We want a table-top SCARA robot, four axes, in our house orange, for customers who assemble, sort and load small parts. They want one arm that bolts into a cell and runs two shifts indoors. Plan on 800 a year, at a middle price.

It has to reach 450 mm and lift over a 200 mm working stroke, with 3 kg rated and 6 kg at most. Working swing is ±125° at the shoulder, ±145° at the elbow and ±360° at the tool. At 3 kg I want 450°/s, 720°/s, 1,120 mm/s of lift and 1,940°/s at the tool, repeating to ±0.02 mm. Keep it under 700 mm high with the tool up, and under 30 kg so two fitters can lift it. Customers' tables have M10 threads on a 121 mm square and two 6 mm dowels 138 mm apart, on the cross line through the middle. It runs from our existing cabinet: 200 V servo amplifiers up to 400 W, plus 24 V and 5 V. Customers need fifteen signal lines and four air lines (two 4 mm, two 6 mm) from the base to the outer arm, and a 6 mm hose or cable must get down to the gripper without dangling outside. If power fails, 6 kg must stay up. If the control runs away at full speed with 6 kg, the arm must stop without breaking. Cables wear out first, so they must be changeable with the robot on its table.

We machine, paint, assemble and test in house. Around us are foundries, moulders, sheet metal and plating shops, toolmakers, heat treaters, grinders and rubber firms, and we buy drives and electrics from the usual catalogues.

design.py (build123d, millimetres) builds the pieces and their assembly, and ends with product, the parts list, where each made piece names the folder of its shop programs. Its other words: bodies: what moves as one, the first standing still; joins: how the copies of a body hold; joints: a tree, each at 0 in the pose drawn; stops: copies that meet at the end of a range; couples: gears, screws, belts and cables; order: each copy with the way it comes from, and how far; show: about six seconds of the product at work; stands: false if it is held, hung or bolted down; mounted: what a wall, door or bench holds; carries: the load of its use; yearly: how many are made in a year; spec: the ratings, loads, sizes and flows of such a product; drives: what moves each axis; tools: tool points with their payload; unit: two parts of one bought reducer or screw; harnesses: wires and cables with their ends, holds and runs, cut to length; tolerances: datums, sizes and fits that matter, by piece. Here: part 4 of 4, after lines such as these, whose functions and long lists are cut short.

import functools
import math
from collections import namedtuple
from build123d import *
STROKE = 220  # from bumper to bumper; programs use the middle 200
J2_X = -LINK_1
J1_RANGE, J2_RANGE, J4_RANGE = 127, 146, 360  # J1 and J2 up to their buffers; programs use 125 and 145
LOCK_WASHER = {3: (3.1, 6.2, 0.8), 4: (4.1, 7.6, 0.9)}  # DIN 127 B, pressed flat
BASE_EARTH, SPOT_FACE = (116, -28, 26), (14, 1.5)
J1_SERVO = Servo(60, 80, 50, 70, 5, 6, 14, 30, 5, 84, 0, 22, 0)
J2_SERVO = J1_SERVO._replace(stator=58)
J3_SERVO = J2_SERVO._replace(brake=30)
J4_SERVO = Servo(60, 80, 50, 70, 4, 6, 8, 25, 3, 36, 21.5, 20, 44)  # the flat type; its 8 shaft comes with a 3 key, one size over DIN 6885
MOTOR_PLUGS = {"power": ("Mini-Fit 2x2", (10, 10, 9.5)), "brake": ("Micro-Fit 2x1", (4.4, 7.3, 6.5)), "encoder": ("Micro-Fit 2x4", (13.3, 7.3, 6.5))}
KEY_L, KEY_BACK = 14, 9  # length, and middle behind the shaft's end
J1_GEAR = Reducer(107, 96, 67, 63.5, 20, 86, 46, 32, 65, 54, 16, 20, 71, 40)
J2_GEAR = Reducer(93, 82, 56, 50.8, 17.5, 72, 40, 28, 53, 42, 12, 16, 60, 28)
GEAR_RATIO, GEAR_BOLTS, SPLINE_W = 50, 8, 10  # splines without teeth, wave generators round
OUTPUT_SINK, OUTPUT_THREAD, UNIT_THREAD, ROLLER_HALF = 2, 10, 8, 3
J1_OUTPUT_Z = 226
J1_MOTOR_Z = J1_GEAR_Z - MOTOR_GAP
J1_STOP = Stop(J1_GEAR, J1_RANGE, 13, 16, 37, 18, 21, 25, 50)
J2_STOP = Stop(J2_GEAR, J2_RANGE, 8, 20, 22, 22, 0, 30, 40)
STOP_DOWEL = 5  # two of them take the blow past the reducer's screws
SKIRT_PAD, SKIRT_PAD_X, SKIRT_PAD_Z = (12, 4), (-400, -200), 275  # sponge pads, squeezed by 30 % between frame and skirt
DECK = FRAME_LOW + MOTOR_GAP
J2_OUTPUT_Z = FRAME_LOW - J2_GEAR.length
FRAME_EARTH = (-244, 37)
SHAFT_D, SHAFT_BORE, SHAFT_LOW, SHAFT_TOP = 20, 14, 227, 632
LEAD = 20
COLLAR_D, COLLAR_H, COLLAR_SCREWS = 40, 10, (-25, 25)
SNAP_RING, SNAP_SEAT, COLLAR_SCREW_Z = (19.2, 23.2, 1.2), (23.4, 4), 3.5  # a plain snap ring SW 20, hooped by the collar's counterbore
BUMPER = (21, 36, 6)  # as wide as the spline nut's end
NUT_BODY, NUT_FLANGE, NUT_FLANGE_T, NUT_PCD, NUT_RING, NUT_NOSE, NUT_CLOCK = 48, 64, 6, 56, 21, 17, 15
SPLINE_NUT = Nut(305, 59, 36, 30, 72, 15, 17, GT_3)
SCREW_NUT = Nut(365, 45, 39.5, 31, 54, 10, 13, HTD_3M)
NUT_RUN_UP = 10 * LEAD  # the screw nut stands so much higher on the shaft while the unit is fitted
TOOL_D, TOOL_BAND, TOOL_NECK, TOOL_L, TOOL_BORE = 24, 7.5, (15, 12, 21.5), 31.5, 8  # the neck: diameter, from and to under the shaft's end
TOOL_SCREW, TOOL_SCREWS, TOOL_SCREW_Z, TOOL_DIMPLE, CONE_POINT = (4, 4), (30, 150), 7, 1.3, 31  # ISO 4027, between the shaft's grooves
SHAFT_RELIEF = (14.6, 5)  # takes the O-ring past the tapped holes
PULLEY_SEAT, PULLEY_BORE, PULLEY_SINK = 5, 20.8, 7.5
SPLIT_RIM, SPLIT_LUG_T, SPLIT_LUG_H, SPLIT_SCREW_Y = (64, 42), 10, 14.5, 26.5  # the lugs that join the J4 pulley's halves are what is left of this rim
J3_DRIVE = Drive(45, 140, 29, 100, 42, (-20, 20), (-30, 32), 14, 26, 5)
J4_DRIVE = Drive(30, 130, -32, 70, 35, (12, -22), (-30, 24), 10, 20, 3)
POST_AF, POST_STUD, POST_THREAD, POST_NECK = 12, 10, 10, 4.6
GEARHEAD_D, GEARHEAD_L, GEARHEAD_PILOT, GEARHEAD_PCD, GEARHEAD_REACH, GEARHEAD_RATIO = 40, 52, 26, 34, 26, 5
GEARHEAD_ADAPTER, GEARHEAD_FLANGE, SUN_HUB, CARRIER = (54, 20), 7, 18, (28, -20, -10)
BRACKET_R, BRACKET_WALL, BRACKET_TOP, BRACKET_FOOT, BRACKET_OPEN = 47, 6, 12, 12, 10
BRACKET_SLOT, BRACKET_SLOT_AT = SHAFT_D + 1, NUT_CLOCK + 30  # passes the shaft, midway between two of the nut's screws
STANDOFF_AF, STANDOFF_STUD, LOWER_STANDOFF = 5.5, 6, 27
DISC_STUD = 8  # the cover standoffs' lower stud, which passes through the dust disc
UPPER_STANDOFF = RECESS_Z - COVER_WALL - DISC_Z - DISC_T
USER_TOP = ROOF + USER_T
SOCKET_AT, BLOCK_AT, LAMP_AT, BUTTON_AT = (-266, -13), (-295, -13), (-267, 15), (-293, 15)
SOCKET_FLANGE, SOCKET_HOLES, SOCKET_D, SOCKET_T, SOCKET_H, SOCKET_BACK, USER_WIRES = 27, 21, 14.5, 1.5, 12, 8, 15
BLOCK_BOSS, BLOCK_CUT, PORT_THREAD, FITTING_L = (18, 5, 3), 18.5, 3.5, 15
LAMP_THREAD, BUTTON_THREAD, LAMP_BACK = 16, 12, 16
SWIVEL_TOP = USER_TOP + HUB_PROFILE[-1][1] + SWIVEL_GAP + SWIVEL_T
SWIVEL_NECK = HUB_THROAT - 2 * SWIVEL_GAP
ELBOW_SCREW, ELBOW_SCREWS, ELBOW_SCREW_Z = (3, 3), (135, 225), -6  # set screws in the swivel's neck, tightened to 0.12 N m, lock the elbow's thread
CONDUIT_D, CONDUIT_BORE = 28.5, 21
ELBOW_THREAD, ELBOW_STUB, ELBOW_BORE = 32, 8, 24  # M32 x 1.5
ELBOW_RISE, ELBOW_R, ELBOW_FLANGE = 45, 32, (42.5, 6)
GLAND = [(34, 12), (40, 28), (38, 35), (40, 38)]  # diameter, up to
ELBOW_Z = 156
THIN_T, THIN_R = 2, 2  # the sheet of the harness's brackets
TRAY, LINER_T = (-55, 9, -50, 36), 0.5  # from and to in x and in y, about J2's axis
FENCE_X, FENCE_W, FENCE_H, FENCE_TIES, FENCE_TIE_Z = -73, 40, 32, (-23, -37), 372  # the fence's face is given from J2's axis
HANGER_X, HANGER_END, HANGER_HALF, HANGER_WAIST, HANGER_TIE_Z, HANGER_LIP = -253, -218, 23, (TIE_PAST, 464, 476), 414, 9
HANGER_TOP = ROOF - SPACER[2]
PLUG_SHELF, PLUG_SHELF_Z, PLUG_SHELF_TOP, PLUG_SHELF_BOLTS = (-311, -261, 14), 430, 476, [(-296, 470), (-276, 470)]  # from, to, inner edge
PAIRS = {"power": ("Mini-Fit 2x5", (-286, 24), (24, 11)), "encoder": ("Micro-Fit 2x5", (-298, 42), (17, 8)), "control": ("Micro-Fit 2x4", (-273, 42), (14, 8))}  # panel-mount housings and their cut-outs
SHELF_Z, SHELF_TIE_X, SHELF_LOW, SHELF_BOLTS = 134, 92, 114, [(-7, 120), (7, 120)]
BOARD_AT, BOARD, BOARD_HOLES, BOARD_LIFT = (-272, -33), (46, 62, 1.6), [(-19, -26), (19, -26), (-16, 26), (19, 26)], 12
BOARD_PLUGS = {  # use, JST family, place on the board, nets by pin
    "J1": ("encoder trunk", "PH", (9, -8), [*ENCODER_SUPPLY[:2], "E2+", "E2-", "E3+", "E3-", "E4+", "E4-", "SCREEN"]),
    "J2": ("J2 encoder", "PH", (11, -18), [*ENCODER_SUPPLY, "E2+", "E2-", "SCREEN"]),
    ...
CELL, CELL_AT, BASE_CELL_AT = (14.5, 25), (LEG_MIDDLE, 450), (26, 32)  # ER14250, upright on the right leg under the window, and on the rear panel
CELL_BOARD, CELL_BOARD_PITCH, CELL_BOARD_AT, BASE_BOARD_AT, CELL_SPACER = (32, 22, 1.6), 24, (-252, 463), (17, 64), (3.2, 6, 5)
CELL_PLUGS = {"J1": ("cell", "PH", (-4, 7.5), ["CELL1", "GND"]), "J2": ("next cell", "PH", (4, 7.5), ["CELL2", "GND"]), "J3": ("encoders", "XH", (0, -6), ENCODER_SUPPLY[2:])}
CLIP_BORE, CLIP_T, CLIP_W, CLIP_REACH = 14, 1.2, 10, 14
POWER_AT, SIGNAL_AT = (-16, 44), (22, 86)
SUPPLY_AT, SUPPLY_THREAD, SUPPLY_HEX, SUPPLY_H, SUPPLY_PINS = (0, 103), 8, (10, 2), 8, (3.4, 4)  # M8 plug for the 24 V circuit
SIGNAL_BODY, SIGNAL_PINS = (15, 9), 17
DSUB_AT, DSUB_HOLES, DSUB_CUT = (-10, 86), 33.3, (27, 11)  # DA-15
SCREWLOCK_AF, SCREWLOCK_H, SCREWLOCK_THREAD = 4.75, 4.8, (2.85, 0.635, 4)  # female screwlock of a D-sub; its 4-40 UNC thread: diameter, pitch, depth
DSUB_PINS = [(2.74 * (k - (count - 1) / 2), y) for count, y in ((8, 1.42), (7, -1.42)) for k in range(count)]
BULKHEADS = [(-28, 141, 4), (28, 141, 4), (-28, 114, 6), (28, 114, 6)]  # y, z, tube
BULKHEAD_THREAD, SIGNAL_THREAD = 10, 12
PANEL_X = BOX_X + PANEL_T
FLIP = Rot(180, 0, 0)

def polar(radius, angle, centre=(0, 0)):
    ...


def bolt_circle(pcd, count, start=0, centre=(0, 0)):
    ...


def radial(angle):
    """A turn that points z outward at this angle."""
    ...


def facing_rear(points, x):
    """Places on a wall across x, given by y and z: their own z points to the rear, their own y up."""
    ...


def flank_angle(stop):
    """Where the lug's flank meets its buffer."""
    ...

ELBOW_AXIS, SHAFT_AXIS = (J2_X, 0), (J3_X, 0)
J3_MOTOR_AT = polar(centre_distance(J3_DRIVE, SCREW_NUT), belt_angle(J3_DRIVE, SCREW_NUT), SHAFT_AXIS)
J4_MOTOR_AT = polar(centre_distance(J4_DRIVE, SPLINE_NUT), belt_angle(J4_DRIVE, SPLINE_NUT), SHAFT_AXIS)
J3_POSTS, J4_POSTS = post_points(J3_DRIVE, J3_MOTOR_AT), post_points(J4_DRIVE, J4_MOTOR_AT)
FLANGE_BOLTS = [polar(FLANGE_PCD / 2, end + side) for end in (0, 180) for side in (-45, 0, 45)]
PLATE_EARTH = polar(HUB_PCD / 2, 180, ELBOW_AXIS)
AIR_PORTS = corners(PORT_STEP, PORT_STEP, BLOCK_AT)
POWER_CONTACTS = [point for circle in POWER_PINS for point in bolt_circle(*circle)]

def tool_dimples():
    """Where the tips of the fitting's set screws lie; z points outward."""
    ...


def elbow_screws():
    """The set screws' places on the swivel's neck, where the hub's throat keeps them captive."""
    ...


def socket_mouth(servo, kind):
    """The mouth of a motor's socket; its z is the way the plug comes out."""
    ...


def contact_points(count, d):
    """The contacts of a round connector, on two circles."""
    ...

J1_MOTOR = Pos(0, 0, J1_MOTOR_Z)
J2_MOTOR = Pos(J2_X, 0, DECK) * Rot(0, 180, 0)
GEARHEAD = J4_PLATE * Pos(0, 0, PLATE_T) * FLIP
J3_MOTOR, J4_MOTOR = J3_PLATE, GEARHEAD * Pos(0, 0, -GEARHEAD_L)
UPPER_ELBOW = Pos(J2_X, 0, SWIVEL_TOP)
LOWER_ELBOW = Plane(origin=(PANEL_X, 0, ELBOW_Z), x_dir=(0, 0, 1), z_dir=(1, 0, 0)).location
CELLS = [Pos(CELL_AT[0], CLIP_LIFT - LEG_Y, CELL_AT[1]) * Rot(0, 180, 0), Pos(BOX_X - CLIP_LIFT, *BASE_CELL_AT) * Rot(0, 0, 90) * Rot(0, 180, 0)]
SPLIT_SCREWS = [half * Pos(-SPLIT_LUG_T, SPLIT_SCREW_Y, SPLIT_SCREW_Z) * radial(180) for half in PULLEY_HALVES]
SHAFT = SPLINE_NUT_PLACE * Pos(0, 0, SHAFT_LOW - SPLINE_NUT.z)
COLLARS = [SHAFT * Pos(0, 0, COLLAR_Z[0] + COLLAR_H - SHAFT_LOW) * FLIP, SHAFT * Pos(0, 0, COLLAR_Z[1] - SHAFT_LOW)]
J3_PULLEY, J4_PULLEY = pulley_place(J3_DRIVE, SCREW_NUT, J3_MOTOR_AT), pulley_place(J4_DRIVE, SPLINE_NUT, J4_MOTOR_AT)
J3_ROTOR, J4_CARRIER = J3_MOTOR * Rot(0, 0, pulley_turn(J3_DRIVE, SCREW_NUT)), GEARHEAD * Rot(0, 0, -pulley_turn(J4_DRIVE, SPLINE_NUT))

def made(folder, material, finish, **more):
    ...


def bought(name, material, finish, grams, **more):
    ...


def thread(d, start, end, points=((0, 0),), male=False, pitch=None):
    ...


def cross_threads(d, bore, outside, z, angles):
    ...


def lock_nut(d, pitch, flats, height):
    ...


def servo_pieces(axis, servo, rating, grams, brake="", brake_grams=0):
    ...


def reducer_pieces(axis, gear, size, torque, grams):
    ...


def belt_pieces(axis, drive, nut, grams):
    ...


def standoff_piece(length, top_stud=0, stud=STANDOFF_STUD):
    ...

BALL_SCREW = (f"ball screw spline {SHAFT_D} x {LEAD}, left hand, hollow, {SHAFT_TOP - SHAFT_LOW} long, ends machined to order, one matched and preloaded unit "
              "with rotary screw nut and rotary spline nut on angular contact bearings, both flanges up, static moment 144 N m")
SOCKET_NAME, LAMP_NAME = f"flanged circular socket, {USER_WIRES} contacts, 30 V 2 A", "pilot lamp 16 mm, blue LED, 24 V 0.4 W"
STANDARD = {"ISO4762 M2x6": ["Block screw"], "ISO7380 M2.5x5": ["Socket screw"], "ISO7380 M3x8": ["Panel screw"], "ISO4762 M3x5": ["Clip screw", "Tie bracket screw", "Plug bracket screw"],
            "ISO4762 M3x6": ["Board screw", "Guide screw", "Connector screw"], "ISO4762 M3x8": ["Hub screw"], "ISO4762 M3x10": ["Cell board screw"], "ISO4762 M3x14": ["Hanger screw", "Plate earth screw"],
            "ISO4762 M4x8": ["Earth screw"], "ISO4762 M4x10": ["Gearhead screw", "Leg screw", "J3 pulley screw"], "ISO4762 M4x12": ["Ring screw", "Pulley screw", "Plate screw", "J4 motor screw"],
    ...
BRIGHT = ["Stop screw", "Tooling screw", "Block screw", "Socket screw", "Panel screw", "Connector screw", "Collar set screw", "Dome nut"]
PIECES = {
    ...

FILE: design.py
    "Conduit swivel": made("conduit_swivel", "acetal (POM)", "black plastic",
                           threads=thread(ELBOW_THREAD, 0, -ELBOW_STUB, pitch=1.5) + cross_threads(ELBOW_SCREW[0], ELBOW_THREAD, SWIVEL_NECK, ELBOW_SCREW_Z, ELBOW_SCREWS)),
    "Air block": made("air_block", "aluminium 6061-T6", "aluminium"),
    "User plate": made("user_plate", "aluminium 5052-H32", "aluminium"),
    "Rear panel": made("rear_panel", "steel DC01", "zinc steel"),
    "Bottom plate": made("bottom_plate", "steel DC01", "zinc steel"),
    "Left stand leg": made("left_stand_leg", "mild steel S235", "zinc steel"),
    "Right stand leg": made("right_stand_leg", "mild steel S235", "zinc steel"),
    "Harness guide": made("harness_guide", "mild steel S235", "zinc steel"),
    "Coil hanger": made("coil_hanger", "mild steel S235", "zinc steel"),
    "Tie bracket": made("tie_bracket", "mild steel S235", "zinc steel"),
    "Plug bracket": made("plug_bracket", "mild steel S235", "zinc steel"),
    "Arm board": made("arm_board", "FR4", "green plastic"),
    "Cell board": made("cell_board", "FR4", "green plastic"),
    **servo_pieces("J1", J1_SERVO, "400 W, 1.27 N m", 1300), **servo_pieces("J2", J2_SERVO, "200 W, 0.64 N m", 900),
    **servo_pieces("J3", J3_SERVO, "200 W, 0.64 N m", 900, "1.27 N m, 24 V 6 W", 500), **servo_pieces("J4", J4_SERVO, "100 W, 0.32 N m, flat type", 540, "0.39 N m, 24 V 7 W", 250),
    **reducer_pieces("J1", J1_GEAR, 25, 39, 1500), **reducer_pieces("J2", J2_GEAR, 20, 25, 980),
    **belt_pieces("J3", J3_DRIVE, SCREW_NUT, 55), **belt_pieces("J4", J4_DRIVE, SPLINE_NUT, 30),
    **{f"Gearhead {part}": bought(f"planetary gearbox 40, {GEARHEAD_RATIO} to 1, 14 N m, with adapter for a {J4_SERVO.square} flange", "steel", finish, grams, threads=threads) for part, finish, grams, threads in (
        ("housing", "blackened steel", 300, thread(4, 0, -UNIT_THREAD, bolt_circle(GEARHEAD_PCD, 4, 45)) + thread(4, -GEARHEAD_L, GEARHEAD_FLANGE - GEARHEAD_L, bolt_circle(J4_SERVO.pcd, 4, 45))),
        ("carrier", "bright steel", 70, []), ("sun", "bright steel", 40, []))},
    "Collar snap ring": bought(f"plain snap ring SW {SHAFT_D}, {SNAP_RING[2]} thick", "spring steel", "bright steel", 1.2, flexible=True),
    "Tool set screw": bought("set screw with cone point ISO 4027 M{}x{}".format(*TOOL_SCREW), "alloy steel", "zinc steel", 0.25, threads=thread(TOOL_SCREW[0], TOOL_SCREW[1], TOOL_DIMPLE, male=True)),
    **{f"{axis} dowel": bought(f"hardened dowel pin {STOP_DOWEL} m6 x {stop.dowel}, steel, ISO 8734", "bearing steel", "ground steel", grams) for axis, stop, grams in (("J1", J1_STOP, 7.7), ("J2", J2_STOP, 6.1))},
    "Skirt pad": bought("self-adhesive sponge rubber pad {} x {}".format(*SKIRT_PAD), "foam", "black rubber", 0.1),
    "Screw spline shaft": bought(BALL_SCREW, "bearing steel", "ground steel", 490, threads=cross_threads(TOOL_SCREW[0], SHAFT_RELIEF[0], SHAFT_D, TOOL_SCREW_Z, TOOL_SCREWS)),
    "Bumper": bought("self-adhesive polyurethane rubber washer {} x {} x {}, 80 Shore A".format(*BUMPER), "TPU", "black rubber", 4.8),
    "Ball screw nut": bought(BALL_SCREW, "bearing steel", "ground steel", 260, threads=thread(4, NUT_NOSE, NUT_NOSE - UNIT_THREAD, bolt_circle(SCREW_NUT.pcd, 4, 45))),
    "Screw nut bearing ring": bought(BALL_SCREW, "bearing steel", "ground steel", 130),
    "Ball spline nut": bought(BALL_SCREW, "bearing steel", "ground steel", 270, threads=thread(4, NUT_NOSE, NUT_NOSE - UNIT_THREAD, bolt_circle(SPLINE_NUT.pcd, 4, 45))),
    "Spline nut bearing ring": bought(BALL_SCREW, "bearing steel", "ground steel", 160),
    **{f"Swivel bearing {ring} ring": bought("thin section ball bearing 6806-2RS, 30 x 42 x 7", "bearing steel", "ground steel", 13) for ring in ("outer", "inner")},
    "Swivel circlip": bought("plain snap ring SW 30, a circlip without lugs, 1.5 thick", "spring steel", "blackened steel", 3, flexible=True),
    "Conduit elbow": bought("90 degree conduit fitting M32x1.5 for corrugated conduit 28.5 outside", "PA6", "black plastic", 45, threads=thread(ELBOW_THREAD, 0, -ELBOW_STUB, male=True, pitch=1.5)),
    "User socket": bought(SOCKET_NAME, "zinc", "nickel", 14), "User socket insert": bought(SOCKET_NAME, "PBT", "black plastic", 4),
    "Lamp holder": bought(LAMP_NAME, "PA6", "black plastic", 9, threads=thread(LAMP_THREAD, 0, -LAMP_BACK, male=True, pitch=1)), "Lamp lens": bought(LAMP_NAME, "PC", "#3a22d8 plastic", 1),
    "Brake release button": bought("push button 12 mm, momentary, 24 V 2 A", "PA6", "black plastic", 7, threads=thread(BUTTON_THREAD, 0, -LAMP_BACK, male=True, pitch=1)),
    "Port plug": bought("hexagon screw plug M5 with seal", "brass", "nickel", 2, threads=thread(5, 0, -PORT_THREAD, male=True)),
    **{f"{size} air fitting": bought(f"push-in fitting M5, round body with inner hexagon, tube {d}", "brass", "nickel", d, threads=thread(5, 0, -PORT_THREAD, male=True)) for size, d in (("Small", 4), ("Large", 6))},
    **{f"{size} air bulkhead": bought(f"push-in bulkhead fitting, M5 port, tube {d}", "brass", "nickel", 14, threads=thread(BULKHEAD_THREAD, 0, -FITTING_L, male=True, pitch=1)) for size, d in (("Small", 4), ("Large", 6))},
    "Power connector": bought(f"flanged circular power connector, {len(POWER_CONTACTS) - 1} pins and a leading earth pin bonded to the shell, 250 V 7 A", "zinc", "nickel", 60),
    "Supply plug": bought(f"circular panel plug M8, {SUPPLY_PINS[1]} pins, solder cups, 3 A", "brass", "nickel", 5, threads=thread(SUPPLY_THREAD, 0, -SOCKET_BACK, male=True, pitch=1)),
    "Supply plug nut": lock_nut(SUPPLY_THREAD, 1, SUPPLY_HEX[0], 2.5),
    "Signal socket": bought(f"circular panel socket M12, {SIGNAL_PINS} contacts, 30 V 1.5 A", "PA6", "black plastic", 8, threads=thread(SIGNAL_THREAD, 0, -SOCKET_BACK, male=True, pitch=1)),
    "Base user socket": bought("D-sub socket DA-15, solder cups, 3 A", "steel", "nickel", 10),
    "Screwlock": bought(f"D-sub female screwlock 4-40 UNC, {SCREWLOCK_H} high, stud M3 x {STANDOFF_STUD}", "steel", "nickel", 0.8,
                        threads=thread(3, 0, -STANDOFF_STUD, male=True) + thread(SCREWLOCK_THREAD[0], SCREWLOCK_H, SCREWLOCK_H - SCREWLOCK_THREAD[2], pitch=SCREWLOCK_THREAD[1])),
    "Elbow nut": lock_nut(ELBOW_THREAD, 1.5, 36, 4), "Lamp nut": lock_nut(LAMP_THREAD, 1, 19, 2.5), "Button nut": lock_nut(BUTTON_THREAD, 1, 15, 2.5),
    "Signal socket nut": lock_nut(SIGNAL_THREAD, 1, 15, 2.5), "Bulkhead nut": lock_nut(BULKHEAD_THREAD, 1, 13, 3),
    "Motor key": bought(f"parallel key 5 x 5 x {KEY_L}, form A", "steel", "bright steel", 2.5), "Gearhead key": bought(f"parallel key 3 x 3 x {KEY_L}, round ends", "steel", "bright steel", 1),
    "Disc standoff": standoff_piece(LOWER_STANDOFF), "Cover standoff": standoff_piece(UPPER_STANDOFF, STANDOFF_STUD, DISC_STUD), "Board standoff": standoff_piece(BOARD_LIFT),
    "Plate spacer": bought("aluminium round spacer M3 x 3, plain, outside 6", "aluminium", "aluminium", 0.16),
    **{piece: bought("spring lock washer M{}, DIN 127 B, {} x {} x {}".format(d, *LOCK_WASHER[d]), "spring steel", "zinc steel", grams) for piece, d, grams in (("Earth washer", 4, 0.19), ("Plate earth washer", 3, 0.11))},
    "Backup cell": bought("primary cell ER14250, 3.6 V 1.2 Ah, with leads and JST PH plug", "steel", "white plastic", 10),
    "Cell board spacer": bought(f"aluminium round spacer M3 x {CELL_SPACER[2]}, plain, outside 6", "aluminium", "aluminium", 0.27),
    "Tray liner": bought(f"self-adhesive UHMW-PE glide tape, {LINER_T} thick, cut {TRAY[1] - TRAY[0]} x {TRAY[3] - TRAY[2]}", "PE", "white plastic", 2.6),
    "Cell clip": bought(f"nylon P-clip {CLIP_BORE}", "PA6", "black plastic", 1, flexible=True),
    **{piece: {"bought": standard} | ({"finish": "stainless steel"} if piece in BRIGHT else {}) for standard, pieces in STANDARD.items() for piece in pieces},
}


# ---- Bodies and order of assembly
def each(piece, *numbers):
    """Copies of a piece: the first so many, or from one number to another."""
    first, last = (1, *numbers)[-2:]
    return [f"{piece}-{k}" for k in range(first, last + 1)]


def one(*pieces):
    return [f"{piece}-1" for piece in pieces]


BODIES = {
    "base": one("Base"),
    "J1 rotor": one("J1 motor rotor", "J1 wave generator", "Motor key", "Wave spacer", "Wave retainer", "Retainer screw"),

    "inner arm": one("Inner arm", "Shoulder cap", "J1 flexspline", "J1 crossed roller inner ring", "J1 output O-ring", "J2 flexspline", "J2 crossed roller inner ring", "J2 output O-ring")
    + ["Stop screw-2"] + each("J1 output screw", J1_GEAR.out_bolts) + each("J2 output screw", J2_GEAR.out_bolts) + each("Cap stud", 3) + each("Dome nut", 3) + each("Buffer washer", 4)
    + [copy for piece in ("J1 buffer", "J2 buffer", "J1 buffer screw", "J2 buffer screw") for copy in each(piece, 2)],
    "outer arm": one("Outer arm frame", "Cover", "J2 motor stator", "J2 encoder", "J2 circular spline", "J2 crossed roller outer ring", "J2 seat O-ring", "Spline nut bearing ring", "Screw nut bearing ring",
                     "Nut bracket", "J3 motor plate", "J4 motor plate", "J3 motor stator", "J3 brake", "J3 encoder", "J4 motor stator", "J4 encoder", "Gearhead housing", "J3 belt", "J4 belt", "Dust disc",
                     "Arm board", "Left stand leg", "Right stand leg", "Harness guide", "Backup cell", "Cell clip", "Clip screw", "User plate", "User socket", "User socket insert", "Air block",
                     "Lamp holder", "Lamp lens", "Lamp nut", "Brake release button", "Button nut", "Conduit hub", "Plate earth washer", "Plate earth screw", "Coil hanger", "J2 stop ring", "J4 brake",
                     "Tray liner", "Plug bracket", "Cell board")
    + ["Motor O-ring-2", "Earth washer-2", "Earth screw-2", "Bumper-2"] + each("Motor screw", 4) + each("Reducer screw", 9, 16) + each("Dome nut", 4, 13) + each("Ring screw", 12)
    + [copy for count, pieces in ((2, ("Tension screw", "Tension nut", "Block screw", "Small air fitting", "Large air fitting", "Swivel bearing outer ring", "Bracket dowel", "Hub screw", "Hanger screw",
                                       "J2 dowel", "Plug bracket screw", "Cell board spacer", "Cell board screw")), (6, ("Plate stud",)), (8, ("Plate screw", "Plate washer")), (9, ("Plate spacer",)),
                                  (4, ("Tooling screw", "Bracket screw", "J3 post", "J4 post", "J3 motor screw", "J4 motor screw", "Gearhead screw", "Disc standoff", "Cover standoff", "Board standoff",
                                       "Board screw", "Leg screw", "Guide screw", "Socket screw", "Port plug", "Skirt pad"))) for piece in pieces for copy in each(piece, count)],
    "J2 rotor": one("J2 motor rotor", "J2 wave generator") + ["Motor key-2", "Wave spacer-2", "Wave retainer-2", "Retainer screw-2"],
    "spline nut": one("Ball spline nut", "Bumper") + each("J4 nut pulley", 2) + each("Pulley cross screw", 2) + each("Pulley screw", 4),
    "shaft": one("Screw spline shaft", "Tool fitting", "Tool O-ring") + each("Tool set screw", 2) + each("Collar snap ring", 2) + each("Stop collar", 2) + each("Collar set screw", 4),
    "screw nut": one("Ball screw nut", "J3 nut pulley") + each("J3 pulley screw", 4),
    "J3 rotor": one("J3 motor rotor", "J3 drive pulley") + ["Motor key-3"] + each("Pulley set screw", 2),
    "J4 carrier": one("Gearhead carrier", "Gearhead key", "J4 drive pulley") + each("Pulley set screw", 3, 4),
    "J4 rotor": one("J4 motor rotor", "Gearhead sun") + ["Gearhead key-2"],
    "swivel": one("Conduit swivel", "Swivel circlip") + ["Conduit elbow-2"] + each("Elbow set screw", 2) + each("Swivel bearing inner ring", 2),
}
ABOVE, BELOW, REAR, FRONT, LEFT, RIGHT = [0, 0, 1], [0, 0, -1], [1, 0, 0], [-1, 0, 0], [0, 1, 0], [0, -1, 0]


def put(copies, way=None, travel=40):
    return {"put": [copies] if isinstance(copies, str) else copies} | ({"from": way, "travel": travel} if way else {})


def way_out(place):
    return list(place.z_axis.direction)


def servo_copies(axis):
    return one(f"{axis} motor stator", f"{axis} motor rotor", f"{axis} encoder")


def reducer_copies(axis):
    return one(f"{axis} circular spline", f"{axis} flexspline", f"{axis} crossed roller outer ring", f"{axis} crossed roller inner ring")


def geared_steps(k, carrier, motor, screw, inward, outward):
    """Motor and wave generator of J1 or J2 go onto the piece that carries them."""
    return [{"group": f"J{k} motor", "steps": [put(servo_copies(f"J{k}")), put(f"Wave spacer-{k}", outward), put(f"Motor key-{k}", way_out(motor * radial(0)), 10)]},
            {"group": f"J{k} drive", "steps": [put(carrier), put(f"Motor O-ring-{k}", inward), put(f"@J{k} motor", inward, 80), put(each(screw, 4), inward, 130),
                                               put(f"J{k} wave generator-1", outward), put(f"Wave retainer-{k}", outward), put(f"Retainer screw-{k}", outward), put(f"J{k} seat O-ring-1", outward)]
             + ([put(reducer_copies("J2"), outward, 60), put("J2 stop ring-1", outward), put(each("J2 dowel", 2), outward, 60), put(each("Reducer screw", 9, 16), outward, 60),
                 put(each("Tooling screw", 4), outward)] if k == 2 else [])}]


def earth_steps(screw, washer, way):
    return [{"group": screw.lower(), "steps": [put(screw), put(washer, [-v for v in way], 15)]}, put("@" + screw.lower(), way)]


def cell_board_steps(k, way):
    return [put(each("Cell board spacer", 2 * k - 1, 2 * k), way), put(f"Cell board-{k}", way), put(each("Cell board screw", 2 * k - 1, 2 * k), way)]


def nut_up(step):
    """A step at which the screw nut is run up the shaft."""
    return step | {"aside": {copy: [0, 0, NUT_RUN_UP] for copy in one("Ball screw nut", "Screw nut bearing ring")}}


def collar_steps(k, end):
    """A collar is slid past its groove, the ring is snapped in, and the collar is drawn back over the ring."""
    screws = [put(f"Collar set screw-{2 * k - 1 + j}", way_out(COLLARS[k - 1] * radial(a)), 12) for j, a in enumerate(COLLAR_SCREWS)]
    return [{"group": f"collar {k}", "steps": [put(f"Stop collar-{k}"), *screws]}, put(f"@collar {k}", end), put(f"Collar snap ring-{k}", end)]


ORDER = [
    put("Base-1"), put("Stop screw-1", ABOVE, 60),
    *geared_steps(1, "J1 motor flange-1", J1_MOTOR, "J1 motor screw", BELOW, ABOVE), put("@J1 drive", ABOVE, 160),
    put(each("J1 dowel", 2), ABOVE), put(each("Flange screw", len(FLANGE_BOLTS)), ABOVE),
    put(reducer_copies("J1"), ABOVE, 60), put("J1 stop ring-1", ABOVE), put(each("Reducer screw", GEAR_BOLTS), ABOVE, 70),
    {"group": "inner arm", "steps": [put("Inner arm-1"), put("J1 output O-ring-1", BELOW), put("J2 output O-ring-1", ABOVE), put("Stop screw-2", ABOVE, 60)]},
    put("@inner arm", ABOVE, 60), put(each("J1 output screw", J1_GEAR.out_bolts), ABOVE), put(each("Cap stud", 3), ABOVE), put("Shoulder cap-1", ABOVE), put(each("Dome nut", 3), ABOVE),
    *geared_steps(2, "Outer arm frame-1", J2_MOTOR, "Motor screw", ABOVE, BELOW), put("@J2 drive", ABOVE, 60), put(each("J2 output screw", J2_GEAR.out_bolts), BELOW),
    # The buffers go in from below, as they are changed in service; J1's then slide in over the column
    *[{"put": [f"J1 buffer-{k}"], "path": [[*polar(J1_STOP.slide, side * flank_angle(J1_STOP)), 0], [0, 0, -45]]} for k, side in ((1, 1), (2, -1))], put(each("J2 buffer", 2), BELOW),
    put(each("Buffer washer", 4), BELOW), put(each("J1 buffer screw", 2) + each("J2 buffer screw", 2), BELOW, 50),
    put(each("J4 post", 4), ABOVE), put(each("J3 post", 4), ABOVE), put(each("Board standoff", 4), ABOVE), put(each("Bracket dowel", 2), ABOVE),
    put("Arm board-1", ABOVE, 100), put(each("Board screw", 4), ABOVE),
    # The ball screw spline goes in whole, and neither nut ever leaves the shaft. Until the bracket is on, the shaft stands on a rest and a transport tie holds the screw nut up
    {"group": "screw spline", "steps": [put(one("Screw spline shaft", "Ball screw nut", "Screw nut bearing ring", "Ball spline nut", "Spline nut bearing ring")), put("Bumper-1", BELOW)]},
    put("@screw spline", ABOVE, 160), nut_up(put(each("Ring screw", 6), ABOVE)),
    # The pulley's cross screws are snugged first, and tightened after its screws into the nut
    *[put(f"J4 nut pulley-{k}", way_out(place)) for k, place in enumerate(SPLIT_SCREWS, 1)], *[put(f"Pulley cross screw-{k}", way_out(place)) for k, place in enumerate(SPLIT_SCREWS, 1)],
    nut_up(put(each("Pulley screw", 4), ABOVE)),
    {"group": "J4 motor", "steps": [put(servo_copies("J4") + one("J4 brake")), put("Gearhead key-2", REAR, 10)]},
    {"group": "J4 drive", "steps": [put(one("Gearhead housing", "Gearhead carrier", "Gearhead sun")), put("@J4 motor", ABOVE), put(each("J4 motor screw", 4), ABOVE, 90),
                                    put("J4 motor plate-1", BELOW), put(each("Gearhead screw", 4), BELOW), put("Gearhead key-1", way_out(J4_CARRIER * radial(0)), 10), put("J4 drive pulley-1", BELOW),
                                    *[put(f"Pulley set screw-{k}", way_out(J4_PULLEY * radial(a)), 10) for k, a in ((3, 90), (4, 180))]]},
    # Each endless belt is slack while its drive is loose, and so passes the drive pulley's flange; the jack screw then tensions it
    put("J4 belt-1", ABOVE, 320), put("@J4 drive", ABOVE, 90), put(each("Plate washer", 5, 8), ABOVE), put(each("Plate screw", 5, 8), ABOVE),
    {"group": "J4 tensioner", "steps": [put("Tension screw-2"), put("Tension nut-2", FRONT)]}, put("@J4 tensioner", REAR, 16),
    # The bracket slides round the shaft above the J4 pulley and drops onto its dowels; the screw nut is then run down into its seat
    nut_up({"put": one("Nut bracket"), "path": [[0, 0, 50], [*polar(-2 * BRACKET_R, BRACKET_SLOT_AT), 0]]}), put(each("Bracket screw", 4), ABOVE, 80),
    put(each("Ring screw", 7, 12), ABOVE), put("J3 nut pulley-1", ABOVE, 270), put(each("J3 pulley screw", 4), ABOVE),
    {"group": "J3 drive", "steps": [put(servo_copies("J3") + one("J3 brake")), put("J3 motor plate-1", ABOVE, 60), put(each("J3 motor screw", 4), BELOW, 130),
                                    put("Motor key-3", way_out(J3_ROTOR * radial(0)), 10), put("J3 drive pulley-1", ABOVE),
                                    *[put(f"Pulley set screw-{k}", way_out(J3_PULLEY * radial(a)), 10) for k, a in ((1, 90), (2, 180))]]},
    put("@J3 drive", ABOVE, 220), put("J3 belt-1", ABOVE, 260), put(each("Plate washer", 4), ABOVE), put(each("Plate screw", 4), ABOVE),
    {"group": "J3 tensioner", "steps": [put("Tension screw-1"), put("Tension nut-1", FRONT)]}, put("@J3 tensioner", REAR, 16),
    put(each("Disc standoff", 4), ABOVE), put("Dust disc-1", ABOVE, 250), put("Bumper-2", ABOVE, 250), put(each("Cover standoff", 4), ABOVE),
    # The shaft is run down by hand for the lower collar, which brings its screws out of the frame
    *collar_steps(2, ABOVE), *collar_steps(1, BELOW),
    {"group": "tool fitting", "steps": [put("Tool fitting-1"), put("Tool O-ring-1", ABOVE, 10)]}, put("@tool fitting", BELOW),
    *[put(f"Tool set screw-{k}", way_out(SHAFT * place), 10) for k, place in enumerate(tool_dimples(), 1)],
    *earth_steps("Earth screw-2", "Earth washer-2", ABOVE),
    *[{"group": f"{side} leg", "steps": [put(f"{side} stand leg-1"), put(each("Plate stud", first, first + 2), BELOW, 15)]} for side, first in (("Left", 1), ("Right", 4))],
    {"group": "cell leg", "steps": [put("@Right leg"), put("Cell clip-1", LEFT), put("Backup cell-1", BELOW), put("Clip screw-1", LEFT), *cell_board_steps(1, LEFT)]},
    {"group": "plug leg", "steps": [put("@Left leg"), put("Plug bracket-1", RIGHT), put(each("Plug bracket screw", 2), RIGHT)]},
    put("@cell leg", ABOVE, 100), put("@plug leg", ABOVE, 100), put(each("Leg screw", 4), ABOVE), put("Harness guide-1", REAR, 120), put(each("Guide screw", 2), LEFT), put(each("Guide screw", 3, 4), RIGHT),
    put("Tray liner-1", ABOVE), put(each("Skirt pad", 2), LEFT), put(each("Skirt pad", 3, 4), RIGHT),
    put("Cover-1", ABOVE, 390), put(each("Dome nut", 4, 7), ABOVE), put(each("Plate spacer", 6), ABOVE),
    # User plate, conduit and rear panel are wired on the bench as one cable unit, which is also the spare part
    {"group": "swivel", "steps": [put("Conduit swivel-1"), put("Conduit elbow-2", ABOVE), *[put(f"Elbow set screw-{k}", way_out(place), 10) for k, place in enumerate(elbow_screws(), 1)]]},
    {"group": "hub", "steps": [put("Conduit hub-1"), *[put([f"Swivel bearing outer ring-{k}", f"Swivel bearing inner ring-{k}"], BELOW) for k in (2, 1)], put("@swivel", ABOVE), put("Swivel circlip-1", BELOW, 10)]},
    {"group": "user plate", "steps": [put("User plate-1"), put("@hub", ABOVE), put(each("Hub screw", 2), BELOW), put(one("Lamp holder", "Lamp lens"), ABOVE), put("Lamp nut-1", BELOW),
                                      put("Brake release button-1", ABOVE), put("Button nut-1", BELOW), put(one("User socket", "User socket insert"), ABOVE), put(each("Socket screw", 4), ABOVE),
                                      put("Air block-1", ABOVE), put(each("Block screw", 2), ABOVE), put(each("Port plug", 4), ABOVE), put(each("Small air fitting", 2) + each("Large air fitting", 2), BELOW),
                                      put(each("Plate spacer", 7, 9), BELOW), put("Coil hanger-1", BELOW), put(each("Hanger screw", 2), BELOW),
                                      *earth_steps("Plate earth screw-1", "Plate earth washer-1", BELOW)]},
    {"group": "rear panel", "steps": [put("Rear panel-1"), put("Conduit elbow-1", REAR), put("Elbow nut-1", FRONT), put(each("Small air bulkhead", 2) + each("Large air bulkhead", 2), REAR), put(each("Bulkhead nut", 4), FRONT),
                                      put(one("Signal socket", "Power connector", "Supply plug", "Base user socket"), REAR), put(one("Signal socket nut", "Supply plug nut"), FRONT), put(each("Connector screw", 4), REAR), put(each("Screwlock", 2), REAR),
                                      put("Cell clip-2", FRONT), put("Backup cell-2", BELOW), put("Clip screw-2", FRONT), *cell_board_steps(2, FRONT), put("Tie bracket-1", FRONT), put(each("Tie bracket screw", 2), FRONT)]},
    # Its three plugs go into the plug bracket, and its flat loop is lowered through the window. With the nuts off and these plugs parted, the cover lifts off by itself
    put("@user plate", ABOVE, 80), put(each("Dome nut", 8, 13), ABOVE, 20), *earth_steps("Earth screw-1", "Earth washer-1", REAR),
    put("@rear panel", REAR, 60), put(each("Panel screw", 6), REAR, 20), put("Bottom plate-1", BELOW), put(each("Bottom screw", 4), BELOW),
]


# ---- Wiring but for the conduit
# The controller stands in a cabinet of its own; its two-channel stop button takes the torque off all four amplifiers and drops both brakes.
# Power connector: 200 V phases from the amplifiers (J1 2.7 A, 8 A peak; J2 and J3 1.6 A, 5 A peak; J4 0.9 A, 2.7 A peak) and earth, and nothing else; each solder cup has a shrink sleeve.
# Supply plug: 24 V 0.6 A with the brake output (to 0 V) and the lamp output (to 24 V); these go by the arm board to the J3 and J4 brakes, release button and lamp.
# Signal socket: 5 V 0.4 A for the four encoders, one RS-485 pair from each to its amplifier, and two pins that take the screens to the controller's earth.
# One 3.6 V cell keeps the turns of the arm's three encoders, another those of J1. A new cell is plugged into the free socket of its cell board before the old one is pulled;
#   user plate and rear panel come off far enough for that on their leads.
# Fifteen user wires (30 V 1 A) and four air tubes run from the rear panel to the user plate.
# Earth goes from the power connector, whose shell earths the rear panel, to base, user plate, outer arm frame and every motor.
#   The wires at base, plate and frame (2.2 mm2 together at most) share one 2.5 mm2 ring each.
# The glands grip the conduit and the harness. Wires and tubes are tied to the panel's bracket and to the hanger under the user plate.
# J2's turn spreads over a braided loop that hangs from the upper gland down J2's axis, skims the tray's glide tape and rises to the hanger.
SERVOS = {1: (J1_MOTOR, J1_SERVO), 2: (J2_MOTOR, J2_SERVO), 3: (J3_MOTOR, J3_SERVO), 4: (J4_MOTOR, J4_SERVO)}
MOTOR_WIRES = {1: ("AWG20", 2.7), 2: ("AWG22", 1.6), 3: ("AWG22", 1.6), 4: ("AWG22", 0.9)}
PHASES = {"U": "red", "V": "white", "W": "black"}
ENCODER_COLOURS = ["red", "black", "orange", "grey", "blue", "white", "screen"]
USER_COLOURS = ["white", "brown", "grey", "blue", "violet"]
CONDUIT_WAY = [(179, 280), (179, 355), (179, 425), (169, 477), (146, 513), (108, 543), (70, 556), (24, 560), (-40, 560), (-100, 560)]  # x, z
GLAND_GRIP = Pos(ELBOW_R + GLAND[2][1], 0, ELBOW_RISE) * radial(0)
LOOP_WAY = [(9, 551), (0, SWIVEL_TOP), (4, 440), (4, 395), (-27, 368), (-57, 392)]  # x from J2's axis, z
TAIL_WAYS = {"power": [(-278, 8, 442), (-320, 16, 448), (-314, 30, 464), (-292, 27, 462)], "encoder": [(-266, 10, 455), (-280, 32, 474), (-302, 44, 466)], "control": [(-256, 20, 452), (-232, 34, 455), (-254, 44, 466)]}
BUNDLE_R, LOOM_R = 7.7, 3
HOSES = [(bulkhead, AIR_PORTS[port]) for bulkhead, port in zip(BULKHEADS, (2, 0, 3, 1))]


def point_of(place):
    return list(place.position)


def wire_end(copy, by, place, pins=(), **more):
    """An end at a place whose z points the way out, and whose x runs along the row."""
    end = {"on": copy, "by": by, "at": point_of(place), "out": way_out(place), "row": list(place.x_axis.direction), **more}
    return end | ({"pins": {str(k): point_of(place * Pos(*pin)) for k, pin in enumerate(pins, 1)}} if pins else {})


def motor_end(axis, kind, **more):
    place, servo = SERVOS[axis]
    return wire_end(f"J{axis} {'motor stator' if kind == 'power' else kind}-1", MOTOR_PLUGS[kind][0], place * socket_mouth(servo, kind), **more)


def board_end(reference, board="Arm board-1", **more):
    return {"board": board, "ref": reference, "keyed": "marked sleeve", **more}


def behind_panel(point, depth=SOCKET_BACK):
    return facing_rear([point], PANEL_X - depth)[0] * FLIP


def under_plate(point, depth):
    return Pos(*point, USER_TOP - depth) * FLIP


def pair_end(name, harness, turn, **more):
    """One half of a plug pair between the cable unit and the outer arm; the arm's half is latched in the bracket."""
    kind, point, _ = PAIRS[name]
    return wire_end("Plug bracket-1", kind, Pos(*point, PLUG_SHELF_Z) * turn, mates=f"{harness}.{name} pair", **more)


def screened(start, end, pairs, pins, cores, d):
    """An encoder cable; pins are its cores' at both ends, the last core is the screen's drain wire."""
    return {"kind": f"{pairs}x2x0.08 screened robot cable", "d": d, "from": start, "to": end, "cores": [[net, str(a), str(b), colour, amps] for (a, b), (net, colour, amps) in zip(pins, cores)]}


def straight(count):
    return [(k, k) for k in range(1, count + 1)]


def fence_tie(k):
    return {"tie": "Harness guide-1", "at": [J2_X + FENCE_X - LOOM_R, FENCE_TIES[k], FENCE_TIE_Z], "along": ABOVE, "after": "Harness guide-1"}


def twisted(*via):
    return {"via": list(via), "cover": "twisted"}


def wire_pair(nets, start, end, minus, amps):
    return [[net, f"{start}.{k}", f"{end}.{k}", f"AWG26 flex {colour}", amps] for k, (net, colour) in enumerate(zip(nets, ("red", minus)), 1)]


def encoder_cable(axis):
    nets = BOARD_PLUGS[f"J{axis}"][3]
    return screened("board", "far", 3, straight(len(nets)), [(net, colour, 0.1) for net, colour in zip(nets, ENCODER_COLOURS)], 3.5)


def encoder_ends(axis):
    return {"board": board_end(f"J{axis}"), "far": motor_end(axis, "encoder", keyed="marked sleeve")}


def encoder_lead(axis, way):
    return {"name": f"J{axis} encoder lead", "after": "@earth screw-2", "ends": encoder_ends(axis), "runs": [["board", *way, "far"]], "cables": [encoder_cable(axis)]}


def cell_lead(k, way):
    """The lead and plug with which a cell is sold."""
    return {"name": f"cell {k} lead", "after": f"Cell board screw-{2 * k}", "runs": [twisted("cell", *way, "board")], "wires": wire_pair(CELL_PLUGS["J1"][3], "cell", "board", "black", 0.001),
            "ends": {"cell": wire_end(f"Backup cell-{k}", "lead", CELLS[k - 1] * FLIP * Pos(0, 0, CELL[1] / 2), pitch=3), "board": board_end("J1", f"Cell board-{k}")}}


ENCODER_CORES = [("+5V", "red 0.14 mm2", 0.3), ("GND", "black 0.14 mm2", 0.3),
                 *[(f"E{axis}{sign}", colour, 0.02) for axis, pair in ((2, "blue"), (3, "green"), (4, "brown")) for sign, colour in (("+", pair), ("-", "white"))], ("SCREEN", ENCODER_COLOURS[-1], 0)]
J1_CORES = {1: "+5V", 2: "GND", 5: "E1+", 6: "E1-", 7: "SCREEN"}
ARM_PHASES = [(axis, k, phase, colour) for axis in (2, 3, 4) for k, (phase, colour) in enumerate(PHASES.items(), 1)]
CONTROL_WIRES = list(zip(BOARD_PLUGS["J5"][3], ("orange", "blue", "yellow", "violet")))
PLATE_WIRES = list(zip(BOARD_PLUGS["J7"][3], ("violet", "blue", "yellow", "blue"), ("lamp.1", "lamp.2", "button.1", "button.2"), (0.02, 0.02, 0.55, 0.55)))
MAIN_HARNESS = {
    "name": "Main", "after": "Tie bracket screw-2",
    "ends": {"power": wire_end("Power connector-1", "solder", behind_panel(POWER_AT), POWER_CONTACTS),
             "supply": wire_end("Supply plug-1", "solder", behind_panel(SUPPLY_AT), bolt_circle(*SUPPLY_PINS)),
             "signal": wire_end("Signal socket-1", "solder", behind_panel(SIGNAL_AT), contact_points(SIGNAL_PINS, SIGNAL_THREAD)),
             "user in": wire_end("Base user socket-1", "solder", behind_panel(DSUB_AT), DSUB_PINS),
             "user out": wire_end("User socket insert-1", "solder", under_plate(SOCKET_AT, SOCKET_BACK), contact_points(USER_WIRES, SOCKET_D - 2.5)),
             **{name: wire_end(copy, "solder", under_plate(point, LAMP_BACK), pitch=6) for name, copy, point in (("lamp", "Lamp holder-1", LAMP_AT), ("button", "Brake release button-1", BUTTON_AT))},
             "base earth": {"on": "Earth screw-1", "by": "ring M4", "at": list(BASE_EARTH), "out": ABOVE, "row": REAR, "after": "@earth screw-1"},
             "plate earth": {"on": "Plate earth screw-1", "by": "ring M3", "at": [*PLATE_EARTH, HANGER_TOP - THIN_T], "out": [-0.4, -0.9, 0], "row": BELOW, "fitted_in_place": True},
             "motor 1": motor_end(1, "power", after="@earth screw-1"), "encoder 1": motor_end(1, "encoder", after="@earth screw-1"),
             "backup": board_end("J3", "Cell board-2"),
             **{f"{name} pair": pair_end(name, "arm power" if name == "power" else "arm signal", Rot(), fitted_in_place=True) for name in PAIRS},
             **{f"air in {k}": wire_end(f"{'Small' if k < 3 else 'Large'} air bulkhead-{2 - k % 2}", "fitting", behind_panel(bulkhead, FITTING_L)) for k, (bulkhead, _) in enumerate(HOSES, 1)},
             **{f"air out {k}": wire_end(f"{'Small' if k < 3 else 'Large'} air fitting-{1 + k % 2}", "fitting", under_plate(port, BLOCK_BOSS[1] + FITTING_L)) for k, (_, port) in enumerate(HOSES, 1)}},
    "holds": {"box": {"tie": "Tie bracket-1", "at": [SHELF_TIE_X, 0, SHELF_Z + BUNDLE_R], "along": REAR},
              **{name: {"at": [PANEL_X - 26, *point], "along": FRONT} for name, point in (("power fork", POWER_AT), ("signal fork", SIGNAL_AT))},
              **{name: {"by": f"Conduit elbow-{k}", "at": point_of(elbow * GLAND_GRIP), "along": way_out(elbow * GLAND_GRIP)} for k, name, elbow in ((1, "lower gland", LOWER_ELBOW), (2, "upper gland", UPPER_ELBOW))},
              "hanger": {"tie": "Coil hanger-1", "at": [HANGER_X - THIN_T - BUNDLE_R, 0, HANGER_TIE_Z], "along": ABOVE}},
    "runs": [["power", 17, "power fork"], ["power fork", 150, [74, -18, 70], [62, -12, 110], [68, -4, 136], "box"], ["power fork", 140, [72, 16, 34], [66, 24, 66], "motor 1"], ["power fork", 120, [84, -20, 40], [96, -28, 72], "base earth"],
             ["signal", 17, "signal fork"], ["signal fork", 110, [62, 12, 114], "box"], ["signal fork", 205, [66, 24, 66], [84, 22, 36], [106, 16, 54], [88, 8, 76], "encoder 1"], ["user in", 105, [72, -6, 116], "box"],
             twisted("backup", 150, [100, 28, 62], [92, 28, 100], [70, 14, 92], "encoder 1"), ["supply", 95, [76, 4, 114], "box"],
             *[[f"air in {k}", {4: 130, 6: 185}[d], [84, y, z - 4 * (8 - d)], [54, 0.6 * y, (z + SHELF_Z) / 2 - 4], "box"] for k, (y, z, d) in enumerate(BULKHEADS, 1)],
             ["box", 150, [PANEL_X + 13, 0, ELBOW_Z], [170, 0, 165], [179, 0, 188], "lower gland"],
             {"via": ["lower gland", 592, *[[x, 0, z] for x, z in CONDUIT_WAY], "upper gland"], "cover": f"conduit {CONDUIT_BORE}"},
             {"via": ["upper gland", 350, *[[J2_X + x, 0, z] for x, z in LOOP_WAY], "hanger"], "cover": "braid"},
             *[["hanger", length, f"air out {k}"] for k, length in enumerate((75, 66, 69, 72), 1)],
             ["hanger", 110, [-272, -28, 438], [-268, -34, 462], "user out"], ["hanger", 95, [-260, -19, 450], [-242, -22, 462], "plate earth"],
             twisted("hanger", 100, [-280, 4, 436], [-284, 18, 452], "lamp"), twisted("hanger", 105, [-290, 4, 438], [-308, 8, 452], "button"),
             *[{"via": ["hanger", 148, *way, f"{name} pair"], "cover": "sleeve"} for name, way in TAIL_WAYS.items()]],
    "wires": [*[[f"M1{phase}", f"power.{k}", f"motor 1.{k}", f"{MOTOR_WIRES[1][0]} PTFE {colour}", MOTOR_WIRES[1][1]] for k, (phase, colour) in enumerate(PHASES.items(), 1)],
              *[[f"M{axis}{phase}", f"power.{pin + 3}", f"power pair.{pin}", f"{MOTOR_WIRES[axis][0]} PTFE flex {colour}", MOTOR_WIRES[axis][1]] for pin, (axis, _, phase, colour) in enumerate(ARM_PHASES, 1)],
              *[["PE", *ends, "AWG18 PTFE flex green-yellow"] for ends in (("power.13", "base earth.1"), ("base earth.1", "plate earth.1"), ("plate earth.1", "power pair.10"))],
              ["PE", "base earth.1", "motor 1.4", f"{MOTOR_WIRES[1][0]} PTFE green-yellow"],
              *[[net, f"supply.{k}", f"control pair.{k}", f"AWG24 PTFE flex {colour}", 0.6] for k, (net, colour) in enumerate(CONTROL_WIRES, 1)],
              *[[net, f"control pair.{k}", end, f"AWG26 flex {colour}", amps] for k, (net, colour, end, amps) in enumerate(PLATE_WIRES, 5)],
              *[[net, f"backup.{k}", f"encoder 1.{k + 2}", f"AWG26 flex {colour}", 0.001] for k, (net, colour) in enumerate((("VBAT", "red"), ("GND", "black")), 1)],
              *[[f"USER{k}", f"user in.{k}", f"user out.{k}", f"AWG24 PTFE flex {USER_COLOURS[k % 5]}", 1] for k in range(1, USER_WIRES + 1)]],
    "cables": [screened("signal", "encoder pair", 4, straight(len(ENCODER_CORES)), ENCODER_CORES, 4),
               screened("signal", "encoder 1", 2, list(enumerate(J1_CORES, len(ENCODER_CORES) + 1)), [(net, ENCODER_COLOURS[pin - 1], 0.1) for pin, net in J1_CORES.items()], 3.5),
               *[{"kind": {4: "PU hose 4x2.5", 6: "PU hose 6x4"}[d], "d": d, "from": f"air in {k}", "to": f"air out {k}"} for k, (_, _, d) in enumerate(BULKHEADS, 1)]],
}
HARNESSES = [
    MAIN_HARNESS,
    {"name": "arm power", "after": "@earth screw-2",
     "ends": {"power pair": pair_end("power", "Main", FLIP, after="Harness guide-1"), **{f"motor {axis}": motor_end(axis, "power", keyed="marked sleeve") for axis in (2, 3, 4)},
              "arm earth": {"on": "Earth screw-2", "by": "ring M4", "at": [*FRAME_EARTH, DECK], "out": [-0.6, 0.8, 0], "row": ABOVE}},
     "holds": {"post": {"tie": "J3 post-3", "at": [*polar(POST_AF / 2 + LOOM_R, -60, J3_POSTS[2]), 356], "along": ABOVE}},
     "runs": [*[{"via": ["post", *way, end], "cover": "sleeve"} for end, way in (("power pair", [80, [-278, -5, 380], [-284, 10, 396]]), ("motor 2", [55, [-272, 8, 328]]), ("motor 3", [60, [-264, 12, 338], [-254, 24, 330]]),
                                                                                 ("motor 4", [110, [-280, -8, 380], [-262, -30, 400]]))],
              ["post", 115, [-264, 14, 320], [-256, 50, 290], "arm earth"]],
     "wires": [*[[f"M{axis}{phase}", f"power pair.{pin}", f"motor {axis}.{k}", f"{MOTOR_WIRES[axis][0]} PTFE {colour}", MOTOR_WIRES[axis][1]] for pin, (axis, k, phase, colour) in enumerate(ARM_PHASES, 1)],
               ["PE", "power pair.10", "arm earth.1", "AWG18 PTFE green-yellow"], *[["PE", "arm earth.1", f"motor {axis}.4", f"{MOTOR_WIRES[axis][0]} PTFE green-yellow"] for axis in (2, 3, 4)]]},

    {"name": "arm signal", "after": "@earth screw-2", "holds": {"fence": fence_tie(0)},
     "ends": {**{f"{name} pair": pair_end(name, "Main", FLIP, after="Harness guide-1") for name in ("encoder", "control")}, "board": board_end("J1"), "24 V": board_end("J5"), "plate": board_end("J7")},
     "runs": [["encoder pair", 100, [-292, 10, 399], "fence"], ["fence", 90, [-274, -36, 335], "board"],
              *[{"via": ["fence", *way, end], "cover": "sleeve"} for end, way in (("control pair", [105, [-286, -4, 390], [-274, 30, 392]]), ("24 V", [95, [-264, -28, 338]]), ("plate", [100, [-262, -16, 340]]))]],
     "cables": [screened("encoder pair", "board", 4, straight(len(ENCODER_CORES)), ENCODER_CORES, 4)],
     "wires": [*[[net, f"control pair.{k}", f"24 V.{k}", f"AWG24 PTFE {colour}", 0.6] for k, (net, colour) in enumerate(CONTROL_WIRES, 1)],
               *[[net, f"control pair.{k + 4}", f"plate.{k}", f"AWG26 flex {colour}", amps] for k, (net, colour, _, amps) in enumerate(PLATE_WIRES, 1)]]},
    {"name": "J4 and backup", "after": "@earth screw-2", "holds": {"fence": fence_tie(1)},
     "ends": {**encoder_ends(4), "brake feed": board_end("J9"), "brake": motor_end(4, "brake"), "backup in": board_end("J8"), "backup": board_end("J3", "Cell board-1", after="Harness guide-1")},
     "runs": [["board", 84, "fence", 105, "far"], twisted("brake feed", 90, [-285, -33, 325], "fence", 85, "brake"), twisted("backup in", 90, "fence", 105, "backup")],
     "cables": [encoder_cable(4)],
     "wires": wire_pair(BOARD_PLUGS["J9"][3], "brake feed", "brake", "blue", 0.3) + wire_pair(BOARD_PLUGS["J8"][3], "backup", "backup in", "black", 0.001)},
    encoder_lead(2, [100, [-270, -40, 328], [-277, -18, 336]]),
    encoder_lead(3, [125, [-276, -20, 318], [-254, 4, 304], [-248, 24, 286]]),
    {"name": "J3 brake lead", "after": "@earth screw-2", "ends": {"board": board_end("J6"), "far": motor_end(3, "brake")},
     "runs": [twisted("board", 75, [-272, -8, 308], [-256, 16, 304], "far")], "wires": wire_pair(BOARD_PLUGS["J6"][3], "board", "far", "blue", 0.25)},
    cell_lead(1, [50]),
    cell_lead(2, [50, [104, 24, 60]]),
]


def hinge(name, on, moves, centre, z, limit=None, **more):
    return {"name": name, "type": "hinge", "on": on, "moves": moves, "at": [*centre, z], "axis": ABOVE, **({"range": [-limit, limit]} if limit else {}), **more}


product = {
    "name": "SCARA robot, 450 reach, 6 kg",
    "yearly": 800,
    "pieces": PIECES,
    "bodies": BODIES,
    "joins": [*[[copy, "Left stand leg-1" if k < 3 else "Right stand leg-1", "press"] for k, copy in enumerate(each("Plate stud", 6))],
              *[[copy, "Outer arm frame-1", "press"] for copy in each("Bracket dowel", 2) + each("J2 dowel", 2)], *[[copy, "Base-1", "press"] for copy in each("J1 dowel", 2)],
              *[[f"Cell clip-{k}", f"Backup cell-{k}", "clamp"] for k in (1, 2)], ["Bumper-1", "Ball spline nut-1", "glue"], ["Bumper-2", "Dust disc-1", "glue"],
              ["Tray liner-1", "Harness guide-1", "glue"], *[[copy, "Outer arm frame-1", "glue"] for copy in each("Skirt pad", 4)]],
    # J1 and J2 end on their buffers; the M10 screws on the two outer lugs are for the user's own range blocks and end no travel themselves.
    # The controller limits J4, and keeps the outer arm off the conduit where J1 and J2 both near the same end.
    "joints": [hinge("J1", "base", "inner arm", (0, 0), J1_OUTPUT_Z, J1_RANGE),
               hinge("J2", "inner arm", "outer arm", ELBOW_AXIS, J2_OUTPUT_Z, J2_RANGE),
               hinge("J4", "outer arm", "spline nut", SHAFT_AXIS, SPLINE_NUT.z, J4_RANGE),
               {"name": "J3", "type": "slide", "on": "spline nut", "moves": "shaft", "at": [*SHAFT_AXIS, SPLINE_NUT.z], "axis": ABOVE, "range": [-STROKE, 0]},
               hinge("J1 motor", "base", "J1 rotor", (0, 0), J1_MOTOR_Z),
               hinge("J2 motor", "outer arm", "J2 rotor", ELBOW_AXIS, DECK),
               hinge("screw nut", "outer arm", "screw nut", SHAFT_AXIS, SCREW_NUT.z),
               hinge("J3 motor", "outer arm", "J3 rotor", J3_MOTOR_AT, J3_MOTOR.position.Z),
               hinge("J4 gearhead", "outer arm", "J4 carrier", J4_MOTOR_AT, GEARHEAD.position.Z),
               hinge("J4 motor", "outer arm", "J4 rotor", J4_MOTOR_AT, J4_MOTOR.position.Z),
               hinge("swivel", "outer arm", "swivel", ELBOW_AXIS, USER_TOP, J2_RANGE)],  # where J1 would take it past its stops, the conduit bends instead
    "stops": [{"joint": "J3", "at": -STROKE, "between": ["Stop collar-2", "Bumper-2"]}, {"joint": "J3", "at": 0, "between": ["Stop collar-1", "Bumper-1"]},
              *[{"joint": "swivel", "at": side * J2_RANGE, "between": one("Conduit swivel", "Coil hanger")} for side in (-1, 1)],
              *[{"joint": axis, "at": side * limit, "between": [f"{axis} stop ring-1", f"{axis} buffer-{k}"]} for axis, limit in (("J1", J1_RANGE), ("J2", J2_RANGE)) for k, side in ((1, -1), (2, 1))]],
    "couples": [{"follows": "J1 motor", "drive": "J1", "ratio": -GEAR_RATIO, "between": one("J1 wave generator", "J1 flexspline"), "unit": True},
                {"follows": "J2 motor", "drive": "J2", "ratio": GEAR_RATIO, "between": one("J2 wave generator", "J2 flexspline"), "unit": True},
                {"follows": "screw nut", "drive": "J3", "ratio": 360 / LEAD, "between": one("Ball screw nut", "Screw spline shaft"), "unit": True},
                {"follows": "J3 motor", "drive": "screw nut", "between": one("J3 drive pulley", "J3 nut pulley"), "belt": "J3 belt-1"},
                {"follows": "J4 gearhead", "drive": "J4", "between": one("J4 drive pulley", "J4 nut pulley"), "belt": "J4 belt-1"},
                {"follows": "J4 motor", "drive": "J4 gearhead", "ratio": GEARHEAD_RATIO, "between": one("Gearhead sun", "Gearhead carrier"), "unit": True},
                # No gear or pull cable works the swivel: the stiff conduit keeps the elbow pointing at the base while the outer arm swings under it
                {"follows": "swivel", "drive": "J2", "ratio": -1, "between": ["Conduit elbow-2", "Conduit hub-1"], "cable": True}],
    # J1: the reducer's ratings. J2: 0.64 N m x 50 x 75 %, and the reducer's peak. J3: 0.64 N m x 54/45 x 85 % on a lead of 20. J4: 0.32 N m x 5 x 72/30 x 90 %.
    # Both nuts are braked: J4's brake holds 0.39 N m x 5 x 72/30 against the 0.21 N m with which shaft and full load would screw themselves down.
    "drives": [{"joint": "J1", "by": servo_copies("J1")[:2], "rated": 39, "peak": 98, "speed": 450},
               {"joint": "J2", "by": servo_copies("J2")[:2], "rated": 24, "peak": 56, "speed": 720},
               {"joint": "J3", "by": servo_copies("J3")[:2], "rated": 200, "peak": 600, "speed": 1120, "brake": True, "with": "J4"},
               {"joint": "J4", "by": servo_copies("J4")[:2], "rated": 3.4, "peak": 10, "speed": 1940, "brake": True}],
    "tools": [{"on": "Tool fitting-1", "at": [*SHAFT_AXIS, SHAFT_LOW - TOOL_L], "payload_kg": 6}],
    "carries": [{"on": one("Tool fitting"), "newtons": 60}],
    "stands": False,
    "mounted": one("Base"),
    # The joint face of each pulley half lies on its seat's axis, so that the pitch runs on across the joints.
    "tolerances": {"J4 nut pulley": {"datums": [[-SPLINE_NUT.pcd / 2, 0, PULLEY_SEAT], [-SPLINE_NUT.seat / 2, 0, PULLEY_SEAT / 2]],
                                     "features": [{"at": [-SPLINE_NUT.seat / 2, 0, PULLEY_SEAT / 2], "size": "H7"}, {"at": [0, SPLIT_SCREW_Y, SPLINE_NUT.width / 2], "place": 0.02}]}},
    "order": ORDER,
    "harnesses": HARNESSES,
    "show": [{"move": {"J1": 45, "J2": 60, "J3": -20, "J4": -105}, "seconds": 1}, {"move": {"J3": -160}, "seconds": 0.6}, {"move": {"J3": -20}, "seconds": 0.6},
             {"move": {"J1": -50, "J2": -85, "J4": 225}, "seconds": 1.6}, {"move": {"J3": -160}, "seconds": 0.6}, {"move": {"J3": -20}, "seconds": 0.6},
             {"move": {"J1": 0, "J2": 0, "J3": 0, "J4": 0}, "seconds": 1}],
    "spec": {"grams": 23000},
}
